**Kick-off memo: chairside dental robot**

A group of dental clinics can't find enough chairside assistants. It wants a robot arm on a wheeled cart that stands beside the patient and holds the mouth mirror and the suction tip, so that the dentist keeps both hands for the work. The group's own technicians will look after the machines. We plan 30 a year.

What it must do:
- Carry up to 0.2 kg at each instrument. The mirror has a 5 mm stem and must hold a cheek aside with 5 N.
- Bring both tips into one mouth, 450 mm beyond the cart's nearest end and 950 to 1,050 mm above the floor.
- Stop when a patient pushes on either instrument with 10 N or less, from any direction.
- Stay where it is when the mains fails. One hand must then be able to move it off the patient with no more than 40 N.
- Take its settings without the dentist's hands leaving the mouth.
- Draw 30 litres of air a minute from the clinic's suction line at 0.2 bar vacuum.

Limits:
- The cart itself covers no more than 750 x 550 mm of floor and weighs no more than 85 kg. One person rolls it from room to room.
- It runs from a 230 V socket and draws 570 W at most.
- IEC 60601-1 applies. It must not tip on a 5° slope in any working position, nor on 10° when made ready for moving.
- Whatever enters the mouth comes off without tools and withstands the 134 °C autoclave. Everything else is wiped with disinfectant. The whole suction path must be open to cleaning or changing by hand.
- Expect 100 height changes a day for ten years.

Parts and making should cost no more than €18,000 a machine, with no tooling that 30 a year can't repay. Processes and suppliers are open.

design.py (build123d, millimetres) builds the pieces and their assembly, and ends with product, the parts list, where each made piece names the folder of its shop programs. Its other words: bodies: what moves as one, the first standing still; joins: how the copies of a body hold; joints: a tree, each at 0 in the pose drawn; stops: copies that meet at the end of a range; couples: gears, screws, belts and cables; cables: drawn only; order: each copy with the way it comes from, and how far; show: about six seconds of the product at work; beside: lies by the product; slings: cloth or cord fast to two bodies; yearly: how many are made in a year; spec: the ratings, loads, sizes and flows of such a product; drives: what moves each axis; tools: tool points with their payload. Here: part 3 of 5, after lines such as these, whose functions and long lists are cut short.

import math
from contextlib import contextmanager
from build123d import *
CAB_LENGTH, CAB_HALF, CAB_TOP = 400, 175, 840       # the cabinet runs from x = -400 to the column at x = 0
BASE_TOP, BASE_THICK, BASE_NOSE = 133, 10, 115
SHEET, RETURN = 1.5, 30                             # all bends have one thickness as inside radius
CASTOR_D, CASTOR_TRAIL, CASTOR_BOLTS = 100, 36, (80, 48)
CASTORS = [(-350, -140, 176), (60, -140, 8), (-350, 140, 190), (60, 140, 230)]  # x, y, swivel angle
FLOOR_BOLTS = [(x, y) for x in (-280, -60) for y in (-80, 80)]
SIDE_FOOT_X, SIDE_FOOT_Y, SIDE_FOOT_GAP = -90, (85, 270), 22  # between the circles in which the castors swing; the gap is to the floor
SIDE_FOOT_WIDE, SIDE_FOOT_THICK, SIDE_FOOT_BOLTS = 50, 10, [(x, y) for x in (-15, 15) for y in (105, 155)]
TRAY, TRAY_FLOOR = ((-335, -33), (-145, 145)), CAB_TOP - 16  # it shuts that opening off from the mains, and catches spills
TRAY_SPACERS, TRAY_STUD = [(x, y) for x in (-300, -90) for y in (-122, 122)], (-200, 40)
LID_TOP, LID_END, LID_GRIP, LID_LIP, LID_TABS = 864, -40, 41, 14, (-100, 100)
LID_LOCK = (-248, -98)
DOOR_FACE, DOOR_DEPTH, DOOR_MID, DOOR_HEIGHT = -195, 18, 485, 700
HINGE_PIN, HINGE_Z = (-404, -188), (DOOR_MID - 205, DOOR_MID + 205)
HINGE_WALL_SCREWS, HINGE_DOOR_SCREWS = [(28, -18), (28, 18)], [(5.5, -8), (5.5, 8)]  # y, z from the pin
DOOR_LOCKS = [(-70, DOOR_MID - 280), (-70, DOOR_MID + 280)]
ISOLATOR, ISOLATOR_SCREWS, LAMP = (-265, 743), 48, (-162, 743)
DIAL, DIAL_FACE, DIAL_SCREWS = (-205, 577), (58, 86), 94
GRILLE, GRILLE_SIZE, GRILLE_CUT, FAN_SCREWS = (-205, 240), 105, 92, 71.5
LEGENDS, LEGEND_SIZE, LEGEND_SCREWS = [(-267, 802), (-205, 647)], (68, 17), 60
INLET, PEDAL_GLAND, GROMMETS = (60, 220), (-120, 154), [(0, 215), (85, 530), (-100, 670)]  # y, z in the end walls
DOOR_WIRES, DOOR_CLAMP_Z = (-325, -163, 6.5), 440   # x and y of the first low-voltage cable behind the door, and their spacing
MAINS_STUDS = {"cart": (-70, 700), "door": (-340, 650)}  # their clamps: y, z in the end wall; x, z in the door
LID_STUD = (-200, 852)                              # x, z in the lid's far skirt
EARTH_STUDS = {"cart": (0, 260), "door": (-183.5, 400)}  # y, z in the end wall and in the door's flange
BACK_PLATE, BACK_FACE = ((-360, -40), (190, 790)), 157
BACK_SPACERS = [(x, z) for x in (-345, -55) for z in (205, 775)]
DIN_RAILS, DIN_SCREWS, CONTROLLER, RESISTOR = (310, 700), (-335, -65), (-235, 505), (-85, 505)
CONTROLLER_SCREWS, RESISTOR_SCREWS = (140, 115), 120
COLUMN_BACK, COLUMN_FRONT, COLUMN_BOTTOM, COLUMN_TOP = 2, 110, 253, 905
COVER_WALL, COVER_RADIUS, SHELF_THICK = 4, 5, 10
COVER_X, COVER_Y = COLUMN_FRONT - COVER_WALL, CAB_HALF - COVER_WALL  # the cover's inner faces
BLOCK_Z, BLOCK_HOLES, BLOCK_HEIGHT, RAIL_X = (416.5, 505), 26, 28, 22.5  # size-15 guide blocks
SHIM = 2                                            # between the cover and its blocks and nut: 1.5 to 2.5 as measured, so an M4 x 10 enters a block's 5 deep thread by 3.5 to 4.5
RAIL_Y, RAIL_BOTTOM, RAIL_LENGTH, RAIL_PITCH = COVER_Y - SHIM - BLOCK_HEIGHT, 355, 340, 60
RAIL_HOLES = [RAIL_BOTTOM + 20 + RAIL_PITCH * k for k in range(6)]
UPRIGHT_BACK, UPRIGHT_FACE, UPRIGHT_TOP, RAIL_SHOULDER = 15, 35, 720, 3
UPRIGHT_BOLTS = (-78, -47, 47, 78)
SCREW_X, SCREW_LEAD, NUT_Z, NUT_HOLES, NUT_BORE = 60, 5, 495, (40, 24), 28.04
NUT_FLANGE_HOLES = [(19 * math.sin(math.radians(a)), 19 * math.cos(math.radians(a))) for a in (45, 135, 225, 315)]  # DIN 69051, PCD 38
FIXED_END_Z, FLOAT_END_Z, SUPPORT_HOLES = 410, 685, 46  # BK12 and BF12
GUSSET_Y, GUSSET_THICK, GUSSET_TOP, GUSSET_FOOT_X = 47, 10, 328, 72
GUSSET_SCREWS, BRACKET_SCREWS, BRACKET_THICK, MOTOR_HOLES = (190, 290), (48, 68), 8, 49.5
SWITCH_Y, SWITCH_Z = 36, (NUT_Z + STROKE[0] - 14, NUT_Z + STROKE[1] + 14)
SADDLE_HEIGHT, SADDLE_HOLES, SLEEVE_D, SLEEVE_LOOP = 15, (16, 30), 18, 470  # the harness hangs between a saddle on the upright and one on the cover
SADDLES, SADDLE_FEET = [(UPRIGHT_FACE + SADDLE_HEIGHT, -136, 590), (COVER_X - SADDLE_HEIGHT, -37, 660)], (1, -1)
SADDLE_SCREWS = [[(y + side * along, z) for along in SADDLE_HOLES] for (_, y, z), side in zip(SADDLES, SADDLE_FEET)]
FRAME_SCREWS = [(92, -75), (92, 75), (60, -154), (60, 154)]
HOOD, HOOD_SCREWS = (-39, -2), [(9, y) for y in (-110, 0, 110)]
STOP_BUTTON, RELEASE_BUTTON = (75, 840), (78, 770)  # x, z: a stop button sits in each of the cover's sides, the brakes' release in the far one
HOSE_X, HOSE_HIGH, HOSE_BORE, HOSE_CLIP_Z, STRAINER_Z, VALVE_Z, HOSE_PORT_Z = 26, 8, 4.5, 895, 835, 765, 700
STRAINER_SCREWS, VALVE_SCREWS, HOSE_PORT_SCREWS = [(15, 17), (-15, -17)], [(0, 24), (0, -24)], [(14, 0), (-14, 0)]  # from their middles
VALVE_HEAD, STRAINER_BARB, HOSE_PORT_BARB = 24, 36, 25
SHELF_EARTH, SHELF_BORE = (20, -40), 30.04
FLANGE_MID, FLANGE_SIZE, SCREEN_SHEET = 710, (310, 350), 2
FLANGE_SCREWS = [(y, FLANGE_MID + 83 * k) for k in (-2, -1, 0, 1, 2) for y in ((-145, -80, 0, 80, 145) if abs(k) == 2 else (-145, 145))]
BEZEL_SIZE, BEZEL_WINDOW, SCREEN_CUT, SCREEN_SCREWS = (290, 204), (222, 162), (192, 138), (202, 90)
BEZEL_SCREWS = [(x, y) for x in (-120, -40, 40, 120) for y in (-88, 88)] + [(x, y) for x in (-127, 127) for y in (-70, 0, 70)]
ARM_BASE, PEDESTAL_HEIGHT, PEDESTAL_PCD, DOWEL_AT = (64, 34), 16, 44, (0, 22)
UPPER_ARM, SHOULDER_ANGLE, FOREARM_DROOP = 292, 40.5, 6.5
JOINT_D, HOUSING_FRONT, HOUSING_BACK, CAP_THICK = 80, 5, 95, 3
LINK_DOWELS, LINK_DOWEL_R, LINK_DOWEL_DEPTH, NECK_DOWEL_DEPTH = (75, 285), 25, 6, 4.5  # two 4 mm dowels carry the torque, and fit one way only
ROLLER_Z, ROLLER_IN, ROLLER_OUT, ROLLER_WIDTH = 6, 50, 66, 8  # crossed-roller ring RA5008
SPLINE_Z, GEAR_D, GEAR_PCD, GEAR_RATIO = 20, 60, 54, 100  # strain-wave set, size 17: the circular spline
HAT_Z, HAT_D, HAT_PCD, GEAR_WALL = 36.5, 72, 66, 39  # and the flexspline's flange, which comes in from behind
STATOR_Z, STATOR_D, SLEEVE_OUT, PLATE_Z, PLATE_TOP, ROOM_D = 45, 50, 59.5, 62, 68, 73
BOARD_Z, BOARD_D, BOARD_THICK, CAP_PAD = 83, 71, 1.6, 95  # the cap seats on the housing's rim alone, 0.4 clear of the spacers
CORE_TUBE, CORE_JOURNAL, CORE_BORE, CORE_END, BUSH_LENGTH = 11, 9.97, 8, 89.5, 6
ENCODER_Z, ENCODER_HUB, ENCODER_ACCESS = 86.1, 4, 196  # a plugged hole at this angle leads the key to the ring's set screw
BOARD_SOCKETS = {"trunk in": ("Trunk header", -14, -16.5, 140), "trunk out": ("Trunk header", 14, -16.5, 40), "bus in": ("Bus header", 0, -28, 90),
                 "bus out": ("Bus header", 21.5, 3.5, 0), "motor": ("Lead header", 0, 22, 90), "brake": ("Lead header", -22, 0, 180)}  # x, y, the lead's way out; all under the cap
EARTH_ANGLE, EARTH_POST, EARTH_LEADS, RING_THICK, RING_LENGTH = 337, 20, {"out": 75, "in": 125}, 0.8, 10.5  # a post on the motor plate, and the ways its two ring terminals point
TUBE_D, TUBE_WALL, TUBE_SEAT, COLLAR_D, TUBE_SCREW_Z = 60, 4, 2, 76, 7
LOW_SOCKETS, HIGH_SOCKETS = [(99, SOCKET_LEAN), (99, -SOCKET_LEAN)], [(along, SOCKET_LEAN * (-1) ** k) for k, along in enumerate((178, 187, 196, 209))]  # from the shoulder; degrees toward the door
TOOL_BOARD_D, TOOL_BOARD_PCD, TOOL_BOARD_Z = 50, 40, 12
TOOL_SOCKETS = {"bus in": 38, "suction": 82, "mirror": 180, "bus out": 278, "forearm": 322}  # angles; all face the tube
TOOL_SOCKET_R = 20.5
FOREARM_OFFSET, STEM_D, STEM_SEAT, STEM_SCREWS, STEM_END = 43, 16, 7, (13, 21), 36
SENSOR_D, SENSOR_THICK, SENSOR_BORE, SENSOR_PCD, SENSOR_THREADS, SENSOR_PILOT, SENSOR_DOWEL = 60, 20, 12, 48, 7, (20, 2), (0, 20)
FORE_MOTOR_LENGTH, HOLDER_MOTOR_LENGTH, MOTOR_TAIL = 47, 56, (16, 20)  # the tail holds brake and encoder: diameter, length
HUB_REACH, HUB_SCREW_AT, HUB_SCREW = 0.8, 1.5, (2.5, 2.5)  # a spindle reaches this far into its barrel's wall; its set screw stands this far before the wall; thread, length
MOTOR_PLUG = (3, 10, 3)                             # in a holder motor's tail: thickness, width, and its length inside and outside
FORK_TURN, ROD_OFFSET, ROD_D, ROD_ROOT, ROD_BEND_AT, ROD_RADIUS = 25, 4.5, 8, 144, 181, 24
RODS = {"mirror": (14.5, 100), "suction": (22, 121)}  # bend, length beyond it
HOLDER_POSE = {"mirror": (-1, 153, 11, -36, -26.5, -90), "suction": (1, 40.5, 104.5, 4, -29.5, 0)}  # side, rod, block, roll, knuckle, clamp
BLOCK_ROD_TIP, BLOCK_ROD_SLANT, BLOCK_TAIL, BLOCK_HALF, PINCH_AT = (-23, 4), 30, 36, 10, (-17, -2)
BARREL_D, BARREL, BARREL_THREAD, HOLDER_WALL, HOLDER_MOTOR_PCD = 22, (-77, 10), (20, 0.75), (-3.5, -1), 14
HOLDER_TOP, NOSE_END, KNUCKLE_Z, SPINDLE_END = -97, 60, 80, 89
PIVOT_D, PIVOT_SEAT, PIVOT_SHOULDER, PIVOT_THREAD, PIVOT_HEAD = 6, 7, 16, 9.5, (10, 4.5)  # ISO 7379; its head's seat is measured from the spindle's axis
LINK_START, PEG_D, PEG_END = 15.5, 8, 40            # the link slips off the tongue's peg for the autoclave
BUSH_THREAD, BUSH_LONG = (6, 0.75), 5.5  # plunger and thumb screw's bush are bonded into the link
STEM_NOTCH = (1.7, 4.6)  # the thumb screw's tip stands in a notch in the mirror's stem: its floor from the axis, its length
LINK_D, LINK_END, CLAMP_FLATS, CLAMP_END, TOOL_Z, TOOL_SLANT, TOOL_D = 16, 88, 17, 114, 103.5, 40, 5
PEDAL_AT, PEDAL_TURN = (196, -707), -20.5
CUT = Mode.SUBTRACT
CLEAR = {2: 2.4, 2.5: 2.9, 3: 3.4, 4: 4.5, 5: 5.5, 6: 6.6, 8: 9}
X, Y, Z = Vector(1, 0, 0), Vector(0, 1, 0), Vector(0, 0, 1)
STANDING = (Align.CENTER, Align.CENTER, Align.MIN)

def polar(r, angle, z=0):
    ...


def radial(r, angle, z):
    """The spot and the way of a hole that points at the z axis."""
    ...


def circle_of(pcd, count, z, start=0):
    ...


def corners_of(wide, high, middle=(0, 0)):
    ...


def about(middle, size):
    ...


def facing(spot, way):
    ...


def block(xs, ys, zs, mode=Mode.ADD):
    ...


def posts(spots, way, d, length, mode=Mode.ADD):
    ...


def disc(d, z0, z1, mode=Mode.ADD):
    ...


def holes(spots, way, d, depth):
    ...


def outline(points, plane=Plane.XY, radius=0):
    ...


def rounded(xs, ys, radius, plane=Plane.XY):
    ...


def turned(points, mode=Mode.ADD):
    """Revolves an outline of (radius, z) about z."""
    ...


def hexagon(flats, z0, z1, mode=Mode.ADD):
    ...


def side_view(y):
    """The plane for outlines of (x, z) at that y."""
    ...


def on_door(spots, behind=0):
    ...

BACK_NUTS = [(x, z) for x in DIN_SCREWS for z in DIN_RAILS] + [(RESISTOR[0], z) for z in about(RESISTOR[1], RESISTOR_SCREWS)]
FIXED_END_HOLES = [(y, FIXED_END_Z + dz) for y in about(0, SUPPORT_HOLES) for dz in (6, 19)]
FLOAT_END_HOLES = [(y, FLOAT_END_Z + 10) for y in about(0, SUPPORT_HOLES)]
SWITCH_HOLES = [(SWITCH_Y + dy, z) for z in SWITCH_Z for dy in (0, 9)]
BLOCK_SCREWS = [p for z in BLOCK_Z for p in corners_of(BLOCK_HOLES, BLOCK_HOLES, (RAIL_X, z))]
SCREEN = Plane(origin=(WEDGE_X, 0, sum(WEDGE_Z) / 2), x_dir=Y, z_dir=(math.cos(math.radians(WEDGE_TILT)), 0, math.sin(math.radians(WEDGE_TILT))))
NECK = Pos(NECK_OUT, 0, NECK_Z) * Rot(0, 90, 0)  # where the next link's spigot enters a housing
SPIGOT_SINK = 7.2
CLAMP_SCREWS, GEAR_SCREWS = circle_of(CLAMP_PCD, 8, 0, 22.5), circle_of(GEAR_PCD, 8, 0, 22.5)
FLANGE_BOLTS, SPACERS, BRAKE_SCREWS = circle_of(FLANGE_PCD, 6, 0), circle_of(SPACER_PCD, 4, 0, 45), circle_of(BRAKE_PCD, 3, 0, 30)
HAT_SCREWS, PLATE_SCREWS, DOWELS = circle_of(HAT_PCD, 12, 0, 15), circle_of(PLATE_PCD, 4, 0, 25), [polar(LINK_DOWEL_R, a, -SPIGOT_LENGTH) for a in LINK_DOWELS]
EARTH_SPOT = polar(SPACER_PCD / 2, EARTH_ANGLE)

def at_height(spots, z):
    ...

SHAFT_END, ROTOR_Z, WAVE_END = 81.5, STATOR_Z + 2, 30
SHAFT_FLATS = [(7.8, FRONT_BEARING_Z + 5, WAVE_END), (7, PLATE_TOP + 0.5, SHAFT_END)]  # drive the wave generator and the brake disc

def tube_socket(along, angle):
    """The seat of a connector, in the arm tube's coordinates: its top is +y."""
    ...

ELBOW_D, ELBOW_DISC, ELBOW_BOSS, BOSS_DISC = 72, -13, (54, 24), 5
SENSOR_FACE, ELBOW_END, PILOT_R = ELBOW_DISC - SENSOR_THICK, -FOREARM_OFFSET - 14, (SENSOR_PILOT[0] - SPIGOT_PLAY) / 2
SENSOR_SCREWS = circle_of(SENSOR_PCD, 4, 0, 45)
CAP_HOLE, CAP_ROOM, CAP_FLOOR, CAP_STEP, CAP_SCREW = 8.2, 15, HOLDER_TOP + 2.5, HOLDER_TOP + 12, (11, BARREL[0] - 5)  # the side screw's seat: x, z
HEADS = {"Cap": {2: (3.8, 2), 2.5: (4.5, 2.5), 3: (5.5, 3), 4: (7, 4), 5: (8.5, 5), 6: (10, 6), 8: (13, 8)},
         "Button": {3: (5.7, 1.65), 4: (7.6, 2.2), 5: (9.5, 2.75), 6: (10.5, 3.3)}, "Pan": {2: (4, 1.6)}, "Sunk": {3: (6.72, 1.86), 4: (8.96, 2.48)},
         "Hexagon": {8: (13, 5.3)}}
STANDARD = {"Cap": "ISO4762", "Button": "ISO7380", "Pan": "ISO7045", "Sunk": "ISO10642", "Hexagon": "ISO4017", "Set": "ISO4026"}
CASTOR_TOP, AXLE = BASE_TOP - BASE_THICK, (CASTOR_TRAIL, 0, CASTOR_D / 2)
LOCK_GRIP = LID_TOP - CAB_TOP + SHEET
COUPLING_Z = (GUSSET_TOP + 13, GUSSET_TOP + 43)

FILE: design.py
def make_pinch_valve():
    """Its coil lies inside the cover and its head outside, where the hose is slipped in from the side."""
    with BuildPart() as part:
        block(about(0, VALVE_HEAD), (-30, 30), (-COVER_WALL - 5, -COVER_WALL))
        disc(36, -COVER_WALL - 50, -COVER_WALL)
        disc(VALVE_HEAD, -COVER_WALL, HOSE_HIGH + 12)
        holes([(0, -VALVE_HEAD, HOSE_HIGH)], Y, 9.2, 2 * VALVE_HEAD)
        block((0, VALVE_HEAD), (-VALVE_HEAD, VALVE_HEAD), about(HOSE_HIGH, 5), CUT)
        holes([(x, y, -COVER_WALL) for x, y in VALVE_SCREWS], -Z, 4, 5)
    return part.part


def make_release_collar():
    """It stands proud of the button, against a chance touch."""
    with BuildPart() as part:
        turned([(0, -16), (11, -16), (11, 0), (15, 0), (15, 14, 1), (11.55, 14), (11.55, 2), (0, 2)])
    return part.part


def make_stop_collar():
    with BuildPart() as part:
        turned([(0, -17), (11, -17), (11, 0), (14, 0), (14, 16, 1), (5.05, 16), (5.05, 4), (0, 4)])
    return part.part


def make_stop_mushroom():
    with BuildPart() as part:
        turned([(0, 8), (5, 8), (5, 20), (20, 20, 0.5), (20, 27.5, 1.5), (10, 29.5), (0, 30)])
    return part.part


def make_stop_contacts():
    with BuildPart() as part:
        disc(30, -8, 0)
        block((-20, 20), (-15, 15), (-48, -8))
        disc(22, -13, 0, CUT)
    return part.part


def make_strainer_body():
    """The hose comes from above and leaves below."""
    with BuildPart() as part:
        extrude(rounded((-20, 20), (-22, 22), 4), 3)
        disc(34, 0, 32)
        posts([(0, -STRAINER_BARB, HOSE_HIGH)], Y, 6, 2 * STRAINER_BARB)
        disc(28.1, 2, 32, CUT)
        holes([(0, -STRAINER_BARB, HOSE_HIGH)], Y, HOSE_BORE, 2 * STRAINER_BARB)
        holes([(x, y, 0) for x, y in STRAINER_SCREWS], Z, CLEAR[4], 3)
    return part.part


def make_strainer_basket():
    """It pulls out by its lid, with what it has caught."""
    with BuildPart() as part:
        turned([(0, 2.5), (14, 2.5, 0.5), (14, 32), (19, 32), (19, 40, 1), (0, 40), (0, 37), (13, 37), (13, 3.5), (0, 3.5)])
        holes([(0, 0, HOSE_HIGH)], Y, 7, 15)
        with Locations((0, -13.5, HOSE_HIGH + 6)), GridLocations(1.4, 0, 7, 1):
            Box(0.7, 5, 18, mode=CUT)
    return part.part


def make_hose_coupling():
    """The clinic's hose plugs in from below, and its slack takes up the lift's stroke."""
    with BuildPart() as part:
        block(about(0, 38), (-8, 8), (0, 3))
        posts([(0, -32, HOSE_HIGH)], Y, 15, 42)
        posts([(0, 0, HOSE_HIGH)], Y, 6, HOSE_PORT_BARB)
        holes([(0, -32, HOSE_HIGH)], Y, 9, 16)
        holes([(0, -32, HOSE_HIGH)], Y, HOSE_BORE, 32 + HOSE_PORT_BARB)
        holes([(x, y, 0) for x, y in HOSE_PORT_SCREWS], Z, CLEAR[4], 3)
    return part.part


def make_touchscreen():
    with BuildPart() as part:
        extrude(rounded(about(0, 211), about(0, 149), 2), 11)
        block(about(0, SCREEN_CUT[0] - 2), about(0, SCREEN_CUT[1] - 2), (-30, 0))
        holes([(x, y, 0) for x, y in corners_of(*SCREEN_SCREWS)], Z, 3, 7)
    return part.part


def make_screen_face():
    with BuildPart() as part:
        extrude(rounded(about(0, 209), about(0, 147), 2, Plane.XY.offset(11)), 1)
        block(about(0, 155), about(3, 92), (11, 12), CUT)
    return part.part


def make_screen_glass():
    with BuildPart() as part:
        block(about(0, 155), about(3, 92), (11, 11.6))
    return part.part


# ---------------------------------------------------------------- bought parts of the arm, each in its joint's coordinates
def make_ball_ring(seat, raceway):
    r = raceway / 2
    with BuildPart() as part:
        turned([(seat / 2, 0), (r, 0), (r, 1.9), (r - 0.5, 2.5), (r, 3.1), (r, 5), (seat / 2, 5)])
    return part.part


def make_roller_inner():
    with BuildPart() as part:
        turned([(ROLLER_IN / 2, 0), (27.8, 0), (27.8, 1), (29.15, 1), (31, ROLLER_WIDTH / 2), (29.15, ROLLER_WIDTH - 1), (27.8, ROLLER_WIDTH - 1), (27.8, ROLLER_WIDTH),
                (ROLLER_IN / 2, ROLLER_WIDTH)])
    return part.part


def make_roller_outer():
    with BuildPart() as part:
        turned([(29.2, 0), (ROLLER_OUT / 2, 0), (ROLLER_OUT / 2, ROLLER_WIDTH), (29.2, ROLLER_WIDTH), (29.2, ROLLER_WIDTH - 1), (31.05, ROLLER_WIDTH / 2), (29.2, 1)])
    return part.part


def make_circular_spline():
    with BuildPart() as part:
        turned([(21.55, SPLINE_Z - 2), (24, SPLINE_Z - 2), (24, SPLINE_Z), (GEAR_D / 2, SPLINE_Z), (GEAR_D / 2, SPLINE_Z + 5.5), (21.55, SPLINE_Z + 5.5)])
        holes(at_height(GEAR_SCREWS, SPLINE_Z), Z, CLEAR[3], 5.5)
    return part.part


def make_flexspline():
    with BuildPart() as part:
        turned([(21.05, SPLINE_Z - 1), (21.5, SPLINE_Z - 1), (21.5, HAT_Z + 0.5), (30, HAT_Z + 0.5), (30, HAT_Z), (HAT_D / 2, HAT_Z), (HAT_D / 2, GEAR_WALL),
                (30, GEAR_WALL), (30, HAT_Z + 1), (21.05, HAT_Z + 1)])
        holes(at_height(HAT_SCREWS, HAT_Z), Z, CLEAR[3], GEAR_WALL - HAT_Z)
    return part.part


def make_wave_generator():
    with BuildPart() as part:
        turned([(8.5, SPLINE_Z), (21, SPLINE_Z), (21, SPLINE_Z + 6), (12, SPLINE_Z + 6), (12, WAVE_END), (8.5, WAVE_END)])
        block((SHAFT_FLATS[0][0] + 0.02, 10), (-5, 5), (SPLINE_Z, WAVE_END))
    return part.part


def make_stator():
    with BuildPart() as part:
        turned([(15.4, STATOR_Z), (STATOR_D / 2, STATOR_Z), (STATOR_D / 2, STATOR_Z + 12), (23.5, STATOR_Z + 12), (23.5, STATOR_Z + 16, 1),
                (15.4, STATOR_Z + 16, 1)])
    return part.part

def make_brake():
    with BuildPart() as part:
        turned([(10, PLATE_TOP), (22, PLATE_TOP), (22, PLATE_TOP + 10), (10, PLATE_TOP + 10), (10, PLATE_TOP + 4.05), (16, PLATE_TOP + 4.05), (16, PLATE_TOP + 1.95),
                (10, PLATE_TOP + 1.95)])
        holes(at_height(BRAKE_SCREWS, PLATE_TOP), Z, CLEAR[2.5], 10)
    return part.part


def make_brake_disc():
    with BuildPart() as part:
        turned([(7.5, PLATE_TOP + 0.5), (9.5, PLATE_TOP + 0.5), (9.5, PLATE_TOP + 2), (15.5, PLATE_TOP + 2), (15.5, PLATE_TOP + 4), (9.5, PLATE_TOP + 4),
                (9.5, PLATE_TOP + 10.5), (7.5, PLATE_TOP + 10.5)])
        block((SHAFT_FLATS[1][0] + 0.02, 8), (-4, 4), (PLATE_TOP + 0.5, PLATE_TOP + 10.5))
    return part.part


def make_output_encoder_ring():
    """Its lip sits on the tube's end and sets the gap to the head. A set screw holds it, so that it comes off and frees the board."""
    with BuildPart() as part:
        turned([(5, 0, 0.3), (13.5, 0), (13.5, ENCODER_HUB), (4.3, ENCODER_HUB, 0.3), (4.3, CORE_END - ENCODER_Z), (5, CORE_END - ENCODER_Z)])
        holes([(0, 0, ENCODER_HUB / 2)], X, 2.5, 14)
    return part.part


def make_read_head():
    with BuildPart() as part:
        block((-2.5, 2.5), (-2.5, 2.5), (0, 1))
    return part.part


def make_board_socket(long, wide, high):
    """A header with its plug."""
    with BuildPart() as part:
        block(about(0, long), about(0, wide), (0, high))
    return part.part


def make_ring_terminal():
    with BuildPart() as part:
        disc(5.5, 0, RING_THICK)
        block((0, 7), (-1.5, 1.5), (0, RING_THICK))
        posts([(6, 0, 1.6)], X, 3.1, RING_LENGTH - 6)
        holes([(7, 0, 1.6)], X, 1.6, RING_LENGTH - 7)
        disc(3.2, 0, RING_THICK, CUT)
    return part.part


def make_force_sensor():
    """The waist marks the sealed gap between its two halves."""
    (pilot, deep), middle = SENSOR_PILOT, SENSOR_FACE + SENSOR_THICK / 2
    with BuildPart() as part:
        disc(SENSOR_D, SENSOR_FACE, ELBOW_DISC)
        turned([(SENSOR_D / 2 - 1, middle - 0.5), (SENSOR_D, middle - 0.5), (SENSOR_D, middle + 0.5), (SENSOR_D / 2 - 1, middle + 0.5)], CUT)
        disc(SENSOR_BORE, SENSOR_FACE, ELBOW_DISC, CUT)
        for z, way in ((SENSOR_FACE, Z), (ELBOW_DISC, -Z)):
            holes([(0, 0, z)], way, pilot, deep + 0.5)
            holes(at_height(SENSOR_SCREWS, z), way, 4, SENSOR_THREADS)
            holes([(*SENSOR_DOWEL, z)], way, 4.03, LINK_DOWEL_DEPTH + 0.5)
    return part.part


def make_base_socket():
    """The arm's own connector, under the pedestal; M16 x 1.5."""
    with BuildPart() as part:
        hexagon(19, -3, 0)
        turned([(0, 7), (8, 7), (8, 0), (7, 0), (7, -9), (10, -9, 0.5), (10, -22, 0.5), (8, -22), (8, -40, 2), (0, -40)])
    return part.part


def make_arm_socket(high):
    """A round panel connector with its plug's coupling nut; M10 x 1 behind."""
    with BuildPart() as part:
        hexagon(13, 0, 3)
        turned([(0, -5), (5, -5), (5, 0), (6, 0), (6, 6), (7.5, 6, 0.5), (7.5, 14, 0.5), (6, 14), (6, high, 1), (0, high)])
    return part.part


def make_arm_plug():
    with BuildPart() as part:
        turned([(0, 16), (7, 16), (7, 32), (5, 35), (3.8, 46), (0, 46)])
    return part.part


def make_gear_motor(d, long, pilot, pcd, plugged=False):
    with BuildPart() as part:
        disc(d, -long, 0)
        disc(MOTOR_TAIL[0], -long - MOTOR_TAIL[1], -long)
        disc(pilot, 0, 1)
        disc(pilot - 3, -5, 1, CUT)
        disc(pilot, -5, -3, CUT)
        holes(circle_of(pcd, 3, 0), -Z, 2, 4.5)
        if plugged:
            block(about(0, MOTOR_PLUG[0] - 0.04), about(0, MOTOR_PLUG[1] - 0.04), about(-long - MOTOR_TAIL[1], 2 * MOTOR_PLUG[2]), CUT)
    return part.part


def make_gear_motor_shaft(pilot, flats, end):
    with BuildPart() as part:
        disc(pilot - 0.06, -5, -3.03)  # the last planet carrier, behind the gearhead's bearing
        disc(pilot - 3.06, -5, 1)
        hexagon(flats, 1, end)
        turned([(flats / 2 - 0.4, end), (flats, end), (flats, end - flats / 2 - 0.4)], CUT)  # lead-in
    return part.part


def make_holder_socket():
    """It comes from inside the cap, whose top is z = 0."""
    floor = CAP_FLOOR - HOLDER_TOP
    with BuildPart() as part:
        turned([(0, floor + 3), (5.5, floor + 3), (5.5, floor), (4, floor), (4, -10.5, 0.5), (0, -10.5)])
    return part.part


def make_plug_ring():
    with BuildPart() as part:
        turned([(4, -5), (6, -5, 0.5), (6, -13, 0.5), (0, -13), (0, -11), (4, -11)])
    return part.part


def make_holder_plug():
    with BuildPart() as part:
        turned([(0, -13), (6.5, -13), (6.5, -32, 2), (0, -32)])
        with Locations(facing((0, 0, -24), -X)):
            Cone(6.4, 5, 22, align=STANDING)
            Cylinder(3.8, 32, align=STANDING)
    return part.part


MARKER_AT, MARKER_LONG = {"mirror": (474, 12, 1218), "suction": (470, 48, 1225)}, 18  # where the sleeve on each holder's cable begins


def make_cable_tie():
    with BuildPart() as part:
        disc(BARREL_D + 2.6, 0, 3.6)
        block((-BARREL_D / 2 - 6, 0), (-2.5, 2.5), (0, 3.6))
        block((0, BARREL_D / 2 + 3), (-2, 2), (0, 3.6))
        disc(BARREL_D, 0, 3.6, CUT)
    return part.part


def make_loom_tie():
    with BuildPart() as part:
        disc(10.1, -1.8, 1.8)
        block((0, 9), (-2.5, 2.5), (-2.2, 2.2))
        block((9, 15), (-0.6, 0.6), (-1.8, 1.8))
        disc(7.5, -2.2, 2.2, CUT)
    return part.part


def make_marker_sleeve():
    with BuildPart() as part:
        turned([(2.5, 0), (3.6, 0, 0.4), (3.6, MARKER_LONG, 0.4), (2.5, MARKER_LONG)])
    return part.part


def make_hose_clip():
    # Behind the elbow, on the base joint's cap and on the column's far side
    with BuildPart() as part:
        block((-5, 5), (-7, 7), (0, 3))
        posts([(-5, 0, HOSE_HIGH)], X, 13, 10)
        holes([(-5, 0, HOSE_HIGH)], X, 9.4, 10)
    return part.part


def make_thumb_screw():
    with BuildPart() as part:
        turned([(0, -10), (2, -10, 0.4), (2, 0), (4, 0), (4, 4), (7.5, 4, 0.5), (7.5, 8.5, 0.5), (0, 8.5)])
        with Locations((0, 0, 6)), PolarLocations(7.8, 16):
            Cylinder(0.8, 6, mode=CUT)
    return part.part


def make_coupling_screw():
    """Its head is slim enough to clear the hose coupling's body, and stands out past it for the fingers."""
    with BuildPart() as part:
        turned([(0, -8), (2, -8, 0.4), (2, 0), (5, 0), (5, 20, 0.5), (0, 20)])
        with Locations((0, 0, 12)), PolarLocations(5.3, 12):
            Cylinder(0.6, 17, mode=CUT)
    return part.part


def make_lock_nut():
    with BuildPart() as part:
        hexagon(8, 0, 4.7)
        turned([(0, 4.7), (3.75, 4.7), (3.75, 6.2, 0.55), (0, 6.2)])
        disc(5, 0, 6.2, CUT)
    return part.part


def make_pivot_screw():
    (head, high), end = PIVOT_HEAD, -PIVOT_SHOULDER - PIVOT_THREAD
    with BuildPart() as part:
        turned([(0, end), (2.5, end, 0.5), (2.5, -PIVOT_SHOULDER), (PIVOT_D / 2, -PIVOT_SHOULDER), (PIVOT_D / 2, 0), (head / 2, 0), (head / 2, high, 0.5), (0, high)])
        hexagon(3, high - 2.5, high, CUT)
    return part.part


PLUNGER_END = LINK_D / 2 + 8  # a plunger's places are measured from its link's axis


def make_plunger_body():
    with BuildPart() as part:
        disc(BUSH_THREAD[0], PEG_D / 2 + 0.2, PLUNGER_END)
        hexagon(8, LINK_D / 2, LINK_D / 2 + 4)
        disc(3.54, 0, PLUNGER_END, CUT)
    return part.part


def make_plunger_pin():
    """Its taper of 1 in 5 takes up the play, and can't be cammed out."""
    with BuildPart() as part:
        turned([(0, 1), (1.2, 1), (1.75, 6.5), (1.75, PLUNGER_END), (4, PLUNGER_END), (4, PLUNGER_END + 4), (5.5, PLUNGER_END + 5), (5.5, PLUNGER_END + 8, 1), (0, PLUNGER_END + 8)])
    return part.part


def make_mirror():
    with BuildPart() as part:
        turned([(0, -6), (TOOL_D / 2, -6, 0.5), (TOOL_D / 2, 45), (1.5, 70), (1.2, 115), (0, 115)])
        block(about(0, TOOL_D), (-TOOL_D, -STEM_NOTCH[0]), about(0, STEM_NOTCH[1]), CUT)
        with Locations(Pos(0, 0, 114) * Rot(0, -35, 0) * Pos(0, -4, 9.5) * Rot(0, 90, 0)):
            Cylinder(11, 2.6)
    return part.part


# ---------------------------------------------------------------- foot control, bought
SOLE = 6
PEDAL_BUTTONS, PEDAL_KNOB = [(-126, -52), (-122, 0), (-126, 52)], (-186, 0)


def make_pedal_sole():
    half = [(0, 60), (-100, 83), (-185, 87), (-222, 60), (-244, 22)]
    with BuildPart() as part:
        extrude(outline(half + [(x, -y) for x, y in half[::-1]], radius=14), SOLE, dir=Z)
    return part.part


def make_pedal_housing():
    levels = [(SOLE, -240, -96, 80), (25, -240, -96, 79), (42, -238, -99, 77), (54, -235, -104, 73), (61, -231, -111, 66), (66, -226, -146, 46)]  # z, back, front, half width
    with BuildPart() as part:
        loft([outline([(back, -half, 0.6 * half), (front, -half, 6), (front, half, 6), (back, half, 0.6 * half)], Plane.XY.offset(z), 9).face()
              for z, back, front, half in levels], ruled=True)
        block((-135, -90), (-47, 47), (SOLE, 44), CUT)
        holes([(x, y, 54) for x, y in PEDAL_BUTTONS], Z, 20, 20)
    return part.part


def make_pedal_hoop():
    with BuildSketch(Plane.YZ.offset(-250)) as arch:
        for low, shoulder, crown, mode in ((87, 66, 170, Mode.ADD), (81, 62, 164, CUT)):
            with BuildLine():
                Line((-low, SOLE), (low, SOLE))
                for side in (-1, 1):
                    ThreePointArc((side * low, SOLE), (side * (low - 4), 90), (side * shoulder, crown - 16))
                ThreePointArc((-shoulder, crown - 16), (0, crown), (shoulder, crown - 16))
            make_face(mode=mode)
    with BuildPart() as part:
        extrude(arch.sketch, 120)
        extrude(outline([(-190, SOLE), (-140, SOLE), (-172, 62), (-200, 112), (-214, 172), (-240, 172), (-226, 108), (-196, 54)], side_view(0)), 100, both=True,
                mode=Mode.INTERSECT)
    return part.part


def make_pedal_knob():
    with BuildPart() as part:
        turned([(0, 66), (38, 66), (36, 72), (27, 75), (24, 75), (24, 80), (29, 81), (29, 86), (20, 90), (0, 92)])
    return part.part


def make_pedal_button():
    with BuildPart() as part:
        turned([(0, 54), (10, 54), (10, 66), (12, 66), (12, 70), (8, 74), (0, 75.5)])
    return part.part


def make_pedal_paddle(side):
    plan = [(-135, 1), (0, 1), (3, 60), (-72, 75), (-92, 73), (-92, 46), (-135, 46)]
    with BuildPart() as part:
        extrude(outline([(x, side * y) for x, y in plan], Plane.XY.offset(35), 3), 6, dir=Z)
    return part.part


# ---------------------------------------------------------------- assembly, written in the order in which it is built
PLACES, BODIES, JOINS, SCREWS, ORDER = {}, {"cart": []}, [], {}, [[]]
HERE = Location()


def point(frame, *local):
    return (frame * Pos(*local)).position


def heading(frame, way=Z):
    return (frame * Pos(way)).position - frame.position


def plain(v):
    return [round(c, 4) for c in Vector(v)]


def fit(piece, place, body, way=Z, travel=150, to=None, by=None, **how):
    """One copy. It comes from the side that way points to, in its own coordinates; with way=None it comes with the copy before. by joins it to the copy named in to."""
    PLACES.setdefault(piece, []).append(place)
    name = f"{piece}-{len(PLACES[piece])}"
    BODIES.setdefault(body, []).append(name)
    if way is None:
        ORDER[-1][-1]["put"].append(name)
    else:
        ORDER[-1].append({"put": [name], **(how or {"from": plain(heading(place, way)), "travel": travel})})
    if by:
        JOINS.append([name, to, by])
    return name


def screws(kind, d, length, spots, way, body, frame=HERE, travel=60, **how):
    """Screws whose heads bear at the spots, driven along way."""
    piece = f"{kind} screw M{d}x{length}"
    SCREWS[piece] = {"bought": f"{STANDARD[kind]} M{d}x{length}", "finish": "stainless steel"}
    return [fit(piece, frame * facing(s, -Vector(way)), body, None if k else Z, travel, **how) for k, s in enumerate(spots)]


def radial_screws(length, frame, outside, z, angles, body, sink=SPIGOT_SINK):
    for a in angles:
        screws("Sunk", 3, length, [polar(outside / 2 - (sink - HEADS["Sunk"][3][0]) / 2, a, z)], -Vector(polar(1, a)), body, frame, 25)


def hub_screw(flats, angle, wall, body, frame):
    """It goes in with its spindle, and is tightened on the motor's shaft through the barrel's key hole once the nose is on."""
    screws("Set", *HUB_SCREW, *radial(flats / 2 + HUB_SCREW[1], angle, wall + HUB_SCREW_AT), body, frame, 20)


def bearing(size, place, turning, standing, shaft=None, seat=None, way=Z):
    """One ring is pressed, on the shaft or in the seat that is named; the other slides."""
    inner = fit(f"Bearing {size} inner", place, turning, way, 100, shaft, shaft and "press")
    return inner, fit(f"Bearing {size} outer", place, standing, None, to=seat, by=seat and "press")


@contextmanager
def built_aside(name, way=Z, travel=200, **how):
    ORDER.append([])
    yield
    steps = ORDER.pop()
    ORDER[-1] += [{"group": name, "steps": steps}, {"put": ["@" + name], **(how or {"from": plain(way), "travel": travel})}]


def panel(x, z, y=DOOR_FACE):
    """A place on a face that looks out through the door."""
    return Plane(origin=(x, y, z), x_dir=X, z_dir=-Y).location


def far_side(z, x=HOSE_X):
    return Plane(origin=(x, CAB_HALF, z), x_dir=-X, z_dir=Y).location


def end_wall(y, z, x=-CAB_LENGTH):
    return Plane(origin=(x, y, z), x_dir=Y, z_dir=-X).location


CASTOR_PLACES = [Pos(x, y) * Rot(0, 0, angle) for x, y, angle in CASTORS]
LOCK_PLACES = [panel(*p) for p in DOOR_LOCKS] + [Pos(*LID_LOCK, LID_TOP) * Rot(0, 0, -90)]
STOP_PLACES = [side * Pos(0, 0, 1) for side in (panel(*STOP_BUTTON, -CAB_HALF), far_side(*STOP_BUTTON[::-1]))]
STUD_PLACES = {"lid": facing((LID_STUD[0], CAB_HALF, LID_STUD[1]), -Y), "tray": Pos(*TRAY_STUD, TRAY_FLOOR - SHEET),
               **{body: facing((-CAB_LENGTH, *spot), X) for body, spot in EARTH_STUDS.items()}}
MAINS_CLAMPS = {"cart": Plane(origin=(-CAB_LENGTH, *MAINS_STUDS["cart"]), x_dir=Y, z_dir=X).location,
                "door": Plane(origin=on_door([MAINS_STUDS["door"]])[0], x_dir=X, z_dir=Y).location}
DIN_UNITS = {  # x, rail, (width, height, depth, terminals)
    "Breaker": (-325, 1, (36, 85, 68, 2)), "Safety relay": (-293, 1, (23, 99, 108, 4)), "Contactor 1": (-257, 1, (45, 78, 80, 4)),
    "Contactor 2": (-210, 1, (45, 78, 80, 4)), "Drive breaker": (-178, 1, (13, 80, 80, 2)), "Fuse row": (-157, 1, (25, 62, 62, 4)), "Terminal row": (-105, 1, (74, 60, 45, 12)),
    "Drive supply": (-259, 0, (86, 125, 129, 4)), "Control supply": (-175, 0, (63, 125, 113, 4)), "Battery module": (-100, 0, (68, 125, 110, 4))}
DIN_FACE, END_STOP = BACK_FACE - 7.5, (9.5, 50, 36, 1)  # a stop on both sides of each heavy unit on the lower rail
# The arm's frames: each joint's output and housing, then the forearm, whose x runs along it
BASE_OUT = Pos(*ARM_BASE, COLUMN_TOP + PEDESTAL_HEIGHT)
BASE = BASE_OUT * Rot(0, 0, -90)
SHOULDER_OUT = BASE * NECK
SHOULDER = SHOULDER_OUT * Rot(0, 0, 90 + SHOULDER_ANGLE)
ARM = SHOULDER * NECK
TUBE = ARM * Pos(0, 0, TUBE_SEAT)
ELBOW = SHOULDER * Pos(UPPER_ARM, 0, 0) * Rot(0, 0, 180)
ELBOW_NECK = ELBOW * NECK
ELBOW_OUT = ELBOW * Rot(0, 0, 180 - SHOULDER_ANGLE - FOREARM_DROOP)
FOREARM = Pos(point(ELBOW, 0, 0, -FOREARM_OFFSET)) * Rot(0, FOREARM_DROOP, 0)
ALONG_FOREARM, FORK = FOREARM * Rot(0, 90, 0), FOREARM * Rot(FORK_TURN, 0, 0)
HOSE_CLIP = ELBOW_OUT * Pos(-10, 0, ELBOW_END) * Rot(180, 0, 0) * Rot(0, 0, 15)
CAP_CLIP = BASE * Pos(0, 0, HOUSING_BACK + CAP_THICK) * Rot(0, 0, 60)  # on the base's axis: it keeps the hose off the stop buttons, and from winding round the joint
STRAINER, VALVE, HOSE_COUPLING, RELEASE = far_side(STRAINER_Z), far_side(VALVE_Z), far_side(HOSE_PORT_Z), far_side(*RELEASE_BUTTON[::-1])
BASE_SOCKET = BASE * Pos(0, 0, -PEDESTAL_HEIGHT - 4)
TUBE_CONNECTORS = dict(zip(("Power trunk", "Bus trunk", "Mirror", "Power", "Suction", "Bus"), LOW_SOCKETS + HIGH_SOCKETS))  # each is coded in its own way
LOOM_TIES = [((24, -26, 1135), (-5, -31, 1142), (55, -22, 1138)), ((74, -84, 1162), (47, -84, 1151), (100, -72, 1170))]  # on the thick loops: place, and the cable before and after
PEDAL = Pos(PEDAL_AT) * Rot(0, 0, PEDAL_TURN)


def holder_frames(tool):
    """Rod, barrel, spindle, link and tool clamp."""
    side, rod_turn, block_turn, roll, knuckle, clamp_turn = HOLDER_POSE[tool]
    rod = FORK * Pos(ROD_BEND_AT, side * ROD_OFFSET, 0) * Rot(rod_turn, 0, 0)
    barrel = rod * Rot(0, 0, RODS[tool][0]) * Pos(RODS[tool][1], 0, 0) * Rot(block_turn, 0, 0) * Rot(0, BLOCK_ROD_SLANT, 0) * Pos(-BLOCK_ROD_TIP[0], 0,
            -BLOCK_ROD_TIP[1])
    spindle = barrel * Rot(0, 0, roll)
    link = spindle * Pos(0, 0, KNUCKLE_Z) * Rot(0, knuckle, 0)
    return rod, barrel, spindle, link, link * Rot(0, 0, clamp_turn)


HOLDERS = {tool: holder_frames(tool) for tool in HOLDER_POSE}
ARM_JOINTS = {"base": (BASE, BASE_OUT, "turret", "lift"), "shoulder": (SHOULDER, SHOULDER_OUT, "upper arm", "turret"),
              "elbow": (ELBOW, ELBOW_OUT, "upper arm", "forearm")}  # housing, output, their bodies


def build_chassis():
    fit("Base plate", HERE, "cart")
    fit("Bellows frame", HERE, "cart")
    screws("Button", 4, 10, [(x, y, BASE_TOP + 2) for x, y in FRAME_SCREWS], -Z, "cart")


def build_castors():
    for k, ((x, y, _), place) in enumerate(zip(CASTORS, CASTOR_PLACES), 1):
        wheels = place * Pos(AXLE) * Rot(90, 0, 0)
        fit("Castor plate", Pos(x, y), "cart", -Z)
        for piece, at, body in (("fork", place, "castor"), ("brake", place, "castor"), ("wheels", wheels, "wheels"), ("cap", wheels, "wheels"),
                                ("cap", wheels * Rot(180, 0, 0), "wheels")):
            fit(f"Castor {piece}", at, f"{body} {k}", None)
        for dx, dy in corners_of(*CASTOR_BOLTS):  # they come in sideways, over the wheels
            across = heading(place, Y).dot(Vector(dx, dy))
            aside = heading(place, Y) * (math.copysign(49, across) - across)
            screws("Hexagon", 8, 12, [(x + dx, y + dy, CASTOR_TOP - 3)], Z, "cart", path=[[0, 0, -12.5], plain(aside), [0, 0, -110]])
    for turn in (0, 180):
        foot = Pos(SIDE_FOOT_X, 0) * Rot(0, 0, turn)
        fit("Side foot", foot, "cart", -Z)
        screws("Cap", 6, 16, [(x, y, CASTOR_TOP - SIDE_FOOT_THICK) for x, y in SIDE_FOOT_BOLTS], Z, "cart", foot)


def build_lift_frame():
    face = lambda spots, out: [(UPRIGHT_FACE + out, y, z) for y, z in spots]
    on_screw = lambda z: Pos(SCREW_X, 0, z)
    with built_aside("lift frame"):
        fit("Upright", HERE, "cart")
        for side in (-1, 1):
            rail = Pos(RAIL_X, side * RAIL_Y) * Rot(0, 0, 90 - 90 * side)
            fit("Guide rail", rail * Pos(0, 0, RAIL_BOTTOM), "cart", Y)
            screws("Cap", 4, 20, [(0, 9.7, z) for z in RAIL_HOLES], -Y, "cart", rail)
            for z in BLOCK_Z:
                fit("Guide block", rail * Pos(0, 0, z), "lift", Z, 400)
            fit("Gusset", Pos(0, side * GUSSET_Y), "cart", X)
            screws("Cap", 6, 30, [(UPRIGHT_BACK, side * GUSSET_Y, z) for z in GUSSET_SCREWS], X, "cart")
        with built_aside("lift drive", X):
            fit("Motor bracket", HERE, "cart")
            fit("Lift motor", on_screw(GUSSET_TOP), "cart", -Z)
            shaft = fit("Lift motor shaft", on_screw(GUSSET_TOP), "lift screw", None)
            screws("Cap", 4, 16, [(x, y, GUSSET_TOP + BRACKET_THICK) for x, y in corners_of(MOTOR_HOLES, MOTOR_HOLES, (SCREW_X, 0))], -Z, "cart")
            coupling = fit("Coupling", on_screw(COUPLING_Z[0]), "lift screw", to=shaft, by="clamp")
        screws("Cap", 5, 16, [(x, side * GUSSET_Y, GUSSET_TOP + BRACKET_THICK) for x in BRACKET_SCREWS for side in (-1, 1)], -Z, "cart")
        with built_aside("ball screw", Z, 420):
            screw = fit("Ball screw", on_screw(0), "lift screw", to=coupling, by="clamp")
            fit("Ball nut", on_screw(NUT_Z), "lift", None)
            fit("Nut housing", on_screw(NUT_Z), "lift", Z, 280)
            screws("Cap", 5, 20, [(x, y, -30) for x, y in NUT_FLANGE_HOLES], Z, "lift", on_screw(NUT_Z))
            fit("Buffer", on_screw(FIXED_END_Z + 25), "cart", -Z, to="Fixed support-1", by="glue")
            fit("Fixed support", on_screw(FIXED_END_Z), "cart", -Z)
            fit("Fixed support sleeve", on_screw(FIXED_END_Z), "lift screw", None)
            fit("Buffer", on_screw(FLOAT_END_Z - 10), "cart", to="Floating support-1", by="glue")
            fit("Floating support", on_screw(FLOAT_END_Z), "cart")
            fit("Floating support sleeve", on_screw(FLOAT_END_Z), "lift screw", None, to=screw, by="press")  # a push fit with a circlip
        screws("Cap", 6, 40, face(FIXED_END_HOLES + FLOAT_END_HOLES, 26), -X, "cart")
        for z in SWITCH_Z:
            fit("Limit switch", Pos(UPRIGHT_FACE, SWITCH_Y, z), "cart", X)
        screws("Cap", 3, 14, face(SWITCH_HOLES, 7), -X, "cart")
        with built_aside("harness", X):
            sleeve = fit("Cable sleeve", HERE, "cart")
            for (x, y, z), side, way, body in zip(SADDLES, SADDLE_FEET, (X, -X), ("cart", "lift")):
                fit("Saddle", Plane(origin=Vector(x, y, z) - way * SADDLE_HEIGHT, x_dir=Y * side, z_dir=way).location, body, to=sleeve, by="clamp", path=[[0, 0, 100]])
        screws("Cap", 4, 30, [(UPRIGHT_BACK, y, z) for y, z in SADDLE_SCREWS[0]], X, "cart")
    screws("Cap", 8, 25, [((UPRIGHT_BACK + UPRIGHT_FACE) / 2, y, CASTOR_TOP) for y in UPRIGHT_BOLTS], Z, "cart")
    screws("Cap", 6, 20, [(GUSSET_FOOT_X, side * GUSSET_Y, CASTOR_TOP) for side in (-1, 1)], Z, "cart")


def build_lock(k, body):
    fit("Lock housing", LOCK_PLACES[k], body)
    fit("Lock knob" if body == "lid" else "Lock insert", LOCK_PLACES[k], f"lock {k + 1}", None)
    fit("Panel nut", LOCK_PLACES[k] * Pos(0, 0, -SHEET - 4), body, -Z)


def build_cam(k, piece):
    fit(piece, LOCK_PLACES[k], f"lock {k + 1}", -Z, 60)
    screws("Button", 5, 10, [(0, 0, -LOCK_GRIP - 3)], Z, f"lock {k + 1}", LOCK_PLACES[k])


def build_earth(name, body, sheet):
    place = STUD_PLACES[name]
    fit("Earth stud", place, body, -Z, to=sheet, by="press")
    fit("Toothed washer M4", place * Pos(0, 0, SHEET), body, travel=30)
    fit("Earth nut", place * Pos(0, 0, SHEET + 1), body, travel=30)


def build_mains_clamp(body, sheet):
    place = MAINS_CLAMPS[body]
    fit("Clamp stud", place * Pos(0, 0, SHEET), body, travel=30, to=sheet, by="weld")  # shot on before coating; it leaves no mark outside
    fit("Mains clamp", place * Pos(0, 0, SHEET), body, travel=30)
    fit("Clamp nut", place * Pos(0, 0, SHEET + 3), body, travel=30)


def build_cabinet():
    with built_aside("cabinet", -X, 450):  # TIG-stitched inside, then powder coated
        shell = fit("Cabinet shell", HERE, "cart")
        for z in HINGE_Z:
            for y, dz in HINGE_WALL_SCREWS:
                fit("Clinch nut M4", facing((SHEET - CAB_LENGTH, HINGE_PIN[1] + y, z + dz), X), "cart", travel=30, to=shell, by="press")
        for dy in (-20, 20):
            fit("Clinch nut M3", facing((SHEET - CAB_LENGTH, INLET[0] + dy, INLET[1]), X), "cart", travel=30, to=shell, by="press")
        for x, z in BACK_SPACERS:
            fit("Standoff", facing((x, CAB_HALF, z), -Y), "cart", -Z, to=shell, by="press")
        build_earth("cart", "cart", shell)
        build_mains_clamp("cart", shell)
        decks = [fit(piece, HERE, "cart", X, 450, shell, "weld") for piece in ("Cabinet floor", "Cabinet roof")]
        for x, y in TRAY_SPACERS:
            fit("Standoff", facing((x, y, CAB_TOP), -Z), "cart", -Z, to=decks[1], by="press")
        wall = fit("Column wall", HERE, "cart", X, to=shell, by="weld")
        JOINS.extend([wall, deck, "weld"] for deck in decks)
    for x, y in FLOOR_BOLTS:  # they bond the base plate too
        fit("Toothed washer M6", Pos(x, y, BASE_TOP + SHEET), "cart", travel=30)
    screws("Button", 6, 10, [(x, y, BASE_TOP + SHEET + 1) for x, y in FLOOR_BOLTS], -Z, "cart")
    for y, z in GROMMETS:
        fit("Grommet", facing((0, y, z), X), "cart", -Z, 40)
    fit("Cable gland", end_wall(*PEDAL_GLAND), "cart")
    fit("Gland nut", end_wall(*PEDAL_GLAND) * Pos(0, 0, -SHEET - 8), "cart", path=[[60, 0, 0], [0, 0, 60], [0, -200, 0]])
    with built_aside("lid"):
        build_earth("lid", "lid", fit("Lid", HERE, "lid"))
        build_lock(2, "lid")
    build_cam(2, "Lid cam")
    with built_aside("tray", path=[[0, 0, -32], [0, -350, 0]]):
        build_earth("tray", "cart", fit("Roof tray", HERE, "cart"))
    screws("Button", 5, 10, [(x, y, TRAY_FLOOR - SHEET) for x, y in TRAY_SPACERS], Z, "cart")
    with built_aside("electrics", -Y, 400):
        plate = fit("Back plate", HERE, "cart")
        for x, z in BACK_NUTS:
            fit("Clinch nut M4", facing((x, BACK_FACE + 2, z), Y), "cart", travel=30, to=plate, by="press")
        rails = [fit("DIN rail", panel(sum(DIN_SCREWS) / 2, z, DIN_FACE), "cart") for z in DIN_RAILS]
        screws("Button", 4, 6, [(x, BACK_FACE - 1, z) for x in DIN_SCREWS for z in DIN_RAILS], Y, "cart")
        for unit, (x, rail, (wide, *_)) in DIN_UNITS.items():
            beside = (wide + END_STOP[0]) / 2
            row = [("End stop", -beside)] * (unit == "Drive supply") + [(unit.rstrip(" 12"), 0)] + [("End stop", beside)] * (rail == 0)
            for piece, dx in row:
                fit(piece, panel(x + dx, DIN_RAILS[rail], DIN_FACE), "cart", X, 320, rails[rail], "clamp")
        fit("Controller", panel(*CONTROLLER, BACK_FACE), "cart")
        screws("Button", 3, 6, [(x, BACK_FACE + 2, z) for x, z in corners_of(*CONTROLLER_SCREWS, CONTROLLER)], -Y, "cart")
        fit("Brake resistor", panel(*RESISTOR, BACK_FACE), "cart")
        screws("Button", 4, 6, [(RESISTOR[0], BACK_FACE - 2, z) for z in about(RESISTOR[1], RESISTOR_SCREWS)], Y, "cart")
    screws("Button", 5, 10, [(x, BACK_FACE, z) for x, z in BACK_SPACERS], Y, "cart")
    fit("Mains inlet", end_wall(*INLET), "cart")
    screws("Button", 3, 8, [(x, 0, 3) for x in (-20, 20)], -Z, "cart", end_wall(*INLET))

def build_door():
    fit("Door gasket", HERE, "cart", -Y, to="Cabinet shell-1", by="glue")
    with built_aside("door", path=[[-22, 0, 0], [0, -200, 0]]):
        door = fit("Door", HERE, "door")
        build_earth("door", "door", door)
        build_mains_clamp("door", door)
        fit("Cable clamp", Pos(0, 0, DOOR_CLAMP_Z), "door", Y, to=door, by="glue")
        for z in HINGE_Z:
            fit("Hinge door leaf", Pos(*HINGE_PIN, z), "door", -X)
            fit("Hinge wall leaf", Pos(*HINGE_PIN, z), "cart", None)
            screws("Button", 4, 6, [(4 + SHEET, y, dz) for y, dz in HINGE_DOOR_SCREWS], -X, "door", Pos(*HINGE_PIN, z))
        for k in (0, 1):
            build_lock(k, "door")
            build_cam(k, "Door cam")
        fit("Isolator plate", panel(*ISOLATOR), "door")
        fit("Isolator knob", panel(*ISOLATOR), "isolator knob", None)
        fit("Isolator body", panel(*ISOLATOR, DOOR_FACE + SHEET), "door", -Z)
        screws("Cap", 4, 12, on_door(corners_of(ISOLATOR_SCREWS, ISOLATOR_SCREWS, ISOLATOR), SHEET + 3), -Y, "door", travel=80)
        fit("Lamp plate", panel(*LAMP), "door", to=door, by="glue")
        fit("Lamp", panel(*LAMP, DOOR_FACE - SHEET), "door")
        fit("Panel nut", panel(*LAMP, DOOR_FACE + SHEET + 4), "door", -Z)
        fit("Dial unit", panel(*DIAL), "door", -Z)
        fit("Dial knob", panel(*DIAL), "dial", None)
        screws("Button", 3, 6, on_door((DIAL[0], z) for z in about(DIAL[1], DIAL_SCREWS)), Y, "door")
        for x, z in LEGENDS:
            fit("Legend plate", panel(x, z), "door")
            screws("Pan", 2, 5, on_door(((sx, z) for sx in about(x, LEGEND_SCREWS)), -SHEET), Y, "door")
            for sx in about(x, LEGEND_SCREWS):
                fit("Legend nut", facing((sx, DOOR_FACE + SHEET, z), Y), "door", travel=30)
        fit("Grille", panel(*GRILLE), "door", to=door, by="snap")
        fit("Fan", panel(*GRILLE, DOOR_FACE + 12), "door", -Z)
        screws("Button", 4, 35, on_door(corners_of(FAN_SCREWS, FAN_SCREWS, GRILLE), 37), -Y, "door")
    screws("Button", 4, 14, [(HINGE_PIN[0] - 4, HINGE_PIN[1] + y, z + dz) for z in HINGE_Z for y, dz in HINGE_WALL_SCREWS], X, "cart")


def build_column():
    under = COLUMN_TOP - SHELF_THICK
    fit("Nut shim", Plane(origin=(COVER_X - SHIM, 0, NUT_Z), x_dir=Y, z_dir=X).location, "lift")
    with built_aside("column", X):
        cover = fit("Column cover", HERE, "lift")
        shelf = fit("Arm shelf", HERE, "lift", to=cover, by="weld")  # TIG, ground flush
        fit("Cover rim", HERE, "lift", -Z, to=cover, by="weld")
        fit("Dowel", Pos(ARM_BASE[0] + DOWEL_AT[0], ARM_BASE[1] + DOWEL_AT[1], COLUMN_TOP - 7), "lift", to=shelf, by="press")
        fit("Toothed washer M4", Pos(*SHELF_EARTH, under - 1), "lift", -Z)
        screws("Button", 4, 5, [(*SHELF_EARTH, under - 1)], Z, "lift")
        for k, place in enumerate(STOP_PLACES, 1):
            fit("Stop ring", place, "lift")
            fit("Stop collar", place, "lift")
            fit("Stop mushroom", place, f"stop button {k}", None)
            fit("Stop contacts", place * Pos(0, 0, -COVER_WALL - 1), "lift", -Z)
        fit("Release collar", RELEASE, "lift")
        fit("Release button", RELEASE, "release button", None)
        fit("Release contacts", RELEASE * Pos(0, 0, -COVER_WALL), "lift", -Z)
        fit("Pinch valve", VALVE, "lift", -Z)
        screws("Button", 4, 8, [(x, y, 0) for x, y in VALVE_SCREWS], -Z, "lift", VALVE)
    for side in (-1, 1):  # the cover is folded 4 wider than the blocks; each gap is gauged and shimmed, then the nut's screws are tightened last, at the stroke's foot
        for z in BLOCK_Z:
            fit("Guide shim", Plane(origin=(RAIL_X, side * (COVER_Y - SHIM), z), x_dir=X, z_dir=Y * side).location, "lift", -X)
        screws("Cap", 4, 10, [(x, side * CAB_HALF, z) for x, z in BLOCK_SCREWS], -Y * side, "lift")
    screws("Button", 5, 14, [(COLUMN_FRONT, y, z) for y, z in corners_of(*NUT_HOLES, (0, NUT_Z))], -X, "lift")
    screws("Sunk", 4, 10, [(COLUMN_FRONT, y, z) for y, z in SADDLE_SCREWS[1]], -X, "lift")
    fit("Strainer body", STRAINER, "lift")
    screws("Button", 4, 8, [(x, y, 3) for x, y in STRAINER_SCREWS], -Z, "lift", STRAINER)
    fit("Hose coupling", HOSE_COUPLING, "lift")
    for x, y in HOSE_PORT_SCREWS:  # by hand
        fit("Coupling screw", HOSE_COUPLING * Pos(x, y, 3), "lift", travel=60)
    fit("Strainer basket", STRAINER, "strainer basket")
    fit("Hose clip", far_side(HOSE_CLIP_Z) * Rot(0, 0, 90), "lift", to=cover, by="glue")


def build_covers():
    # The bellows' end folds sit on hook-and-loop tape, and peel off for work on the lift
    lower = fit("Lower bellows", HERE, "cart", X, to="Bellows frame-1", by="glue")
    upper = fit("Upper bellows", HERE, "cart", to="Cabinet roof-1", by="glue")
    JOINS.extend([[lower, "Cover rim-1", "glue"], [upper, fit("Bellows cap", HERE, "lift"), "glue"]])
    screws("Button", 3, 8, [(x, y, COLUMN_TOP + SHEET) for x, y in HOOD_SCREWS], -Z, "lift")
    with built_aside("screen", X):
        wedge = fit("Screen wedge", HERE, "lift")
        for x, y in BEZEL_SCREWS:
            fit("Clinch nut M3", SCREEN.location * facing((x, y, -SCREEN_SHEET), -Z), "lift", travel=6, to=wedge, by="press")
        fit("Screen flange", HERE, "lift", -X, to=wedge, by="weld")
        for piece, way in (("Touchscreen", Z), ("Screen face", None), ("Screen glass", None)):
            fit(piece, SCREEN.location, "lift", way)
        screws("Button", 3, 8, [(x, y, -SCREEN_SHEET) for x, y in corners_of(*SCREEN_SCREWS)], Z, "lift", SCREEN.location, 130)
    screws("Button", 3, 6, [(COLUMN_FRONT + SCREEN_SHEET, y, z) for y, z in FLANGE_SCREWS], -X, "lift")
    fit("Screen bezel", SCREEN.location, "lift")
    screws("Button", 3, 6, [(x, y, SCREEN_SHEET) for x, y in BEZEL_SCREWS], -Z, "lift", SCREEN.location)


def board_socket(name):
    """Its x is the way in which the lead leaves."""
    _, x, y, way = BOARD_SOCKETS[name]
    return Pos(x, y, BOARD_Z + BOARD_THICK) * Rot(0, 0, way)


def earth_ring(lead):
    return Pos(*EARTH_SPOT[:2], PLATE_TOP + EARTH_POST + RING_THICK * list(EARTH_LEADS).index(lead)) * Rot(0, 0, EARTH_LEADS[lead])


def tool_socket(name):
    angle = TOOL_SOCKETS[name]
    return Pos(polar(TOOL_SOCKET_R, angle, TOOL_BOARD_Z + BOARD_THICK)) * Rot(0, 0, angle + 90)


def tube_frame(name):
    return TUBE * facing(*tube_socket(*TUBE_CONNECTORS[name]))


def fit_dowels(frame, body, holder):
    for x, y, z in DOWELS:
        fit("Link dowel", frame * Pos(x, y, z + LINK_DOWEL_DEPTH - 10), body, -Z, 30, holder, "press")
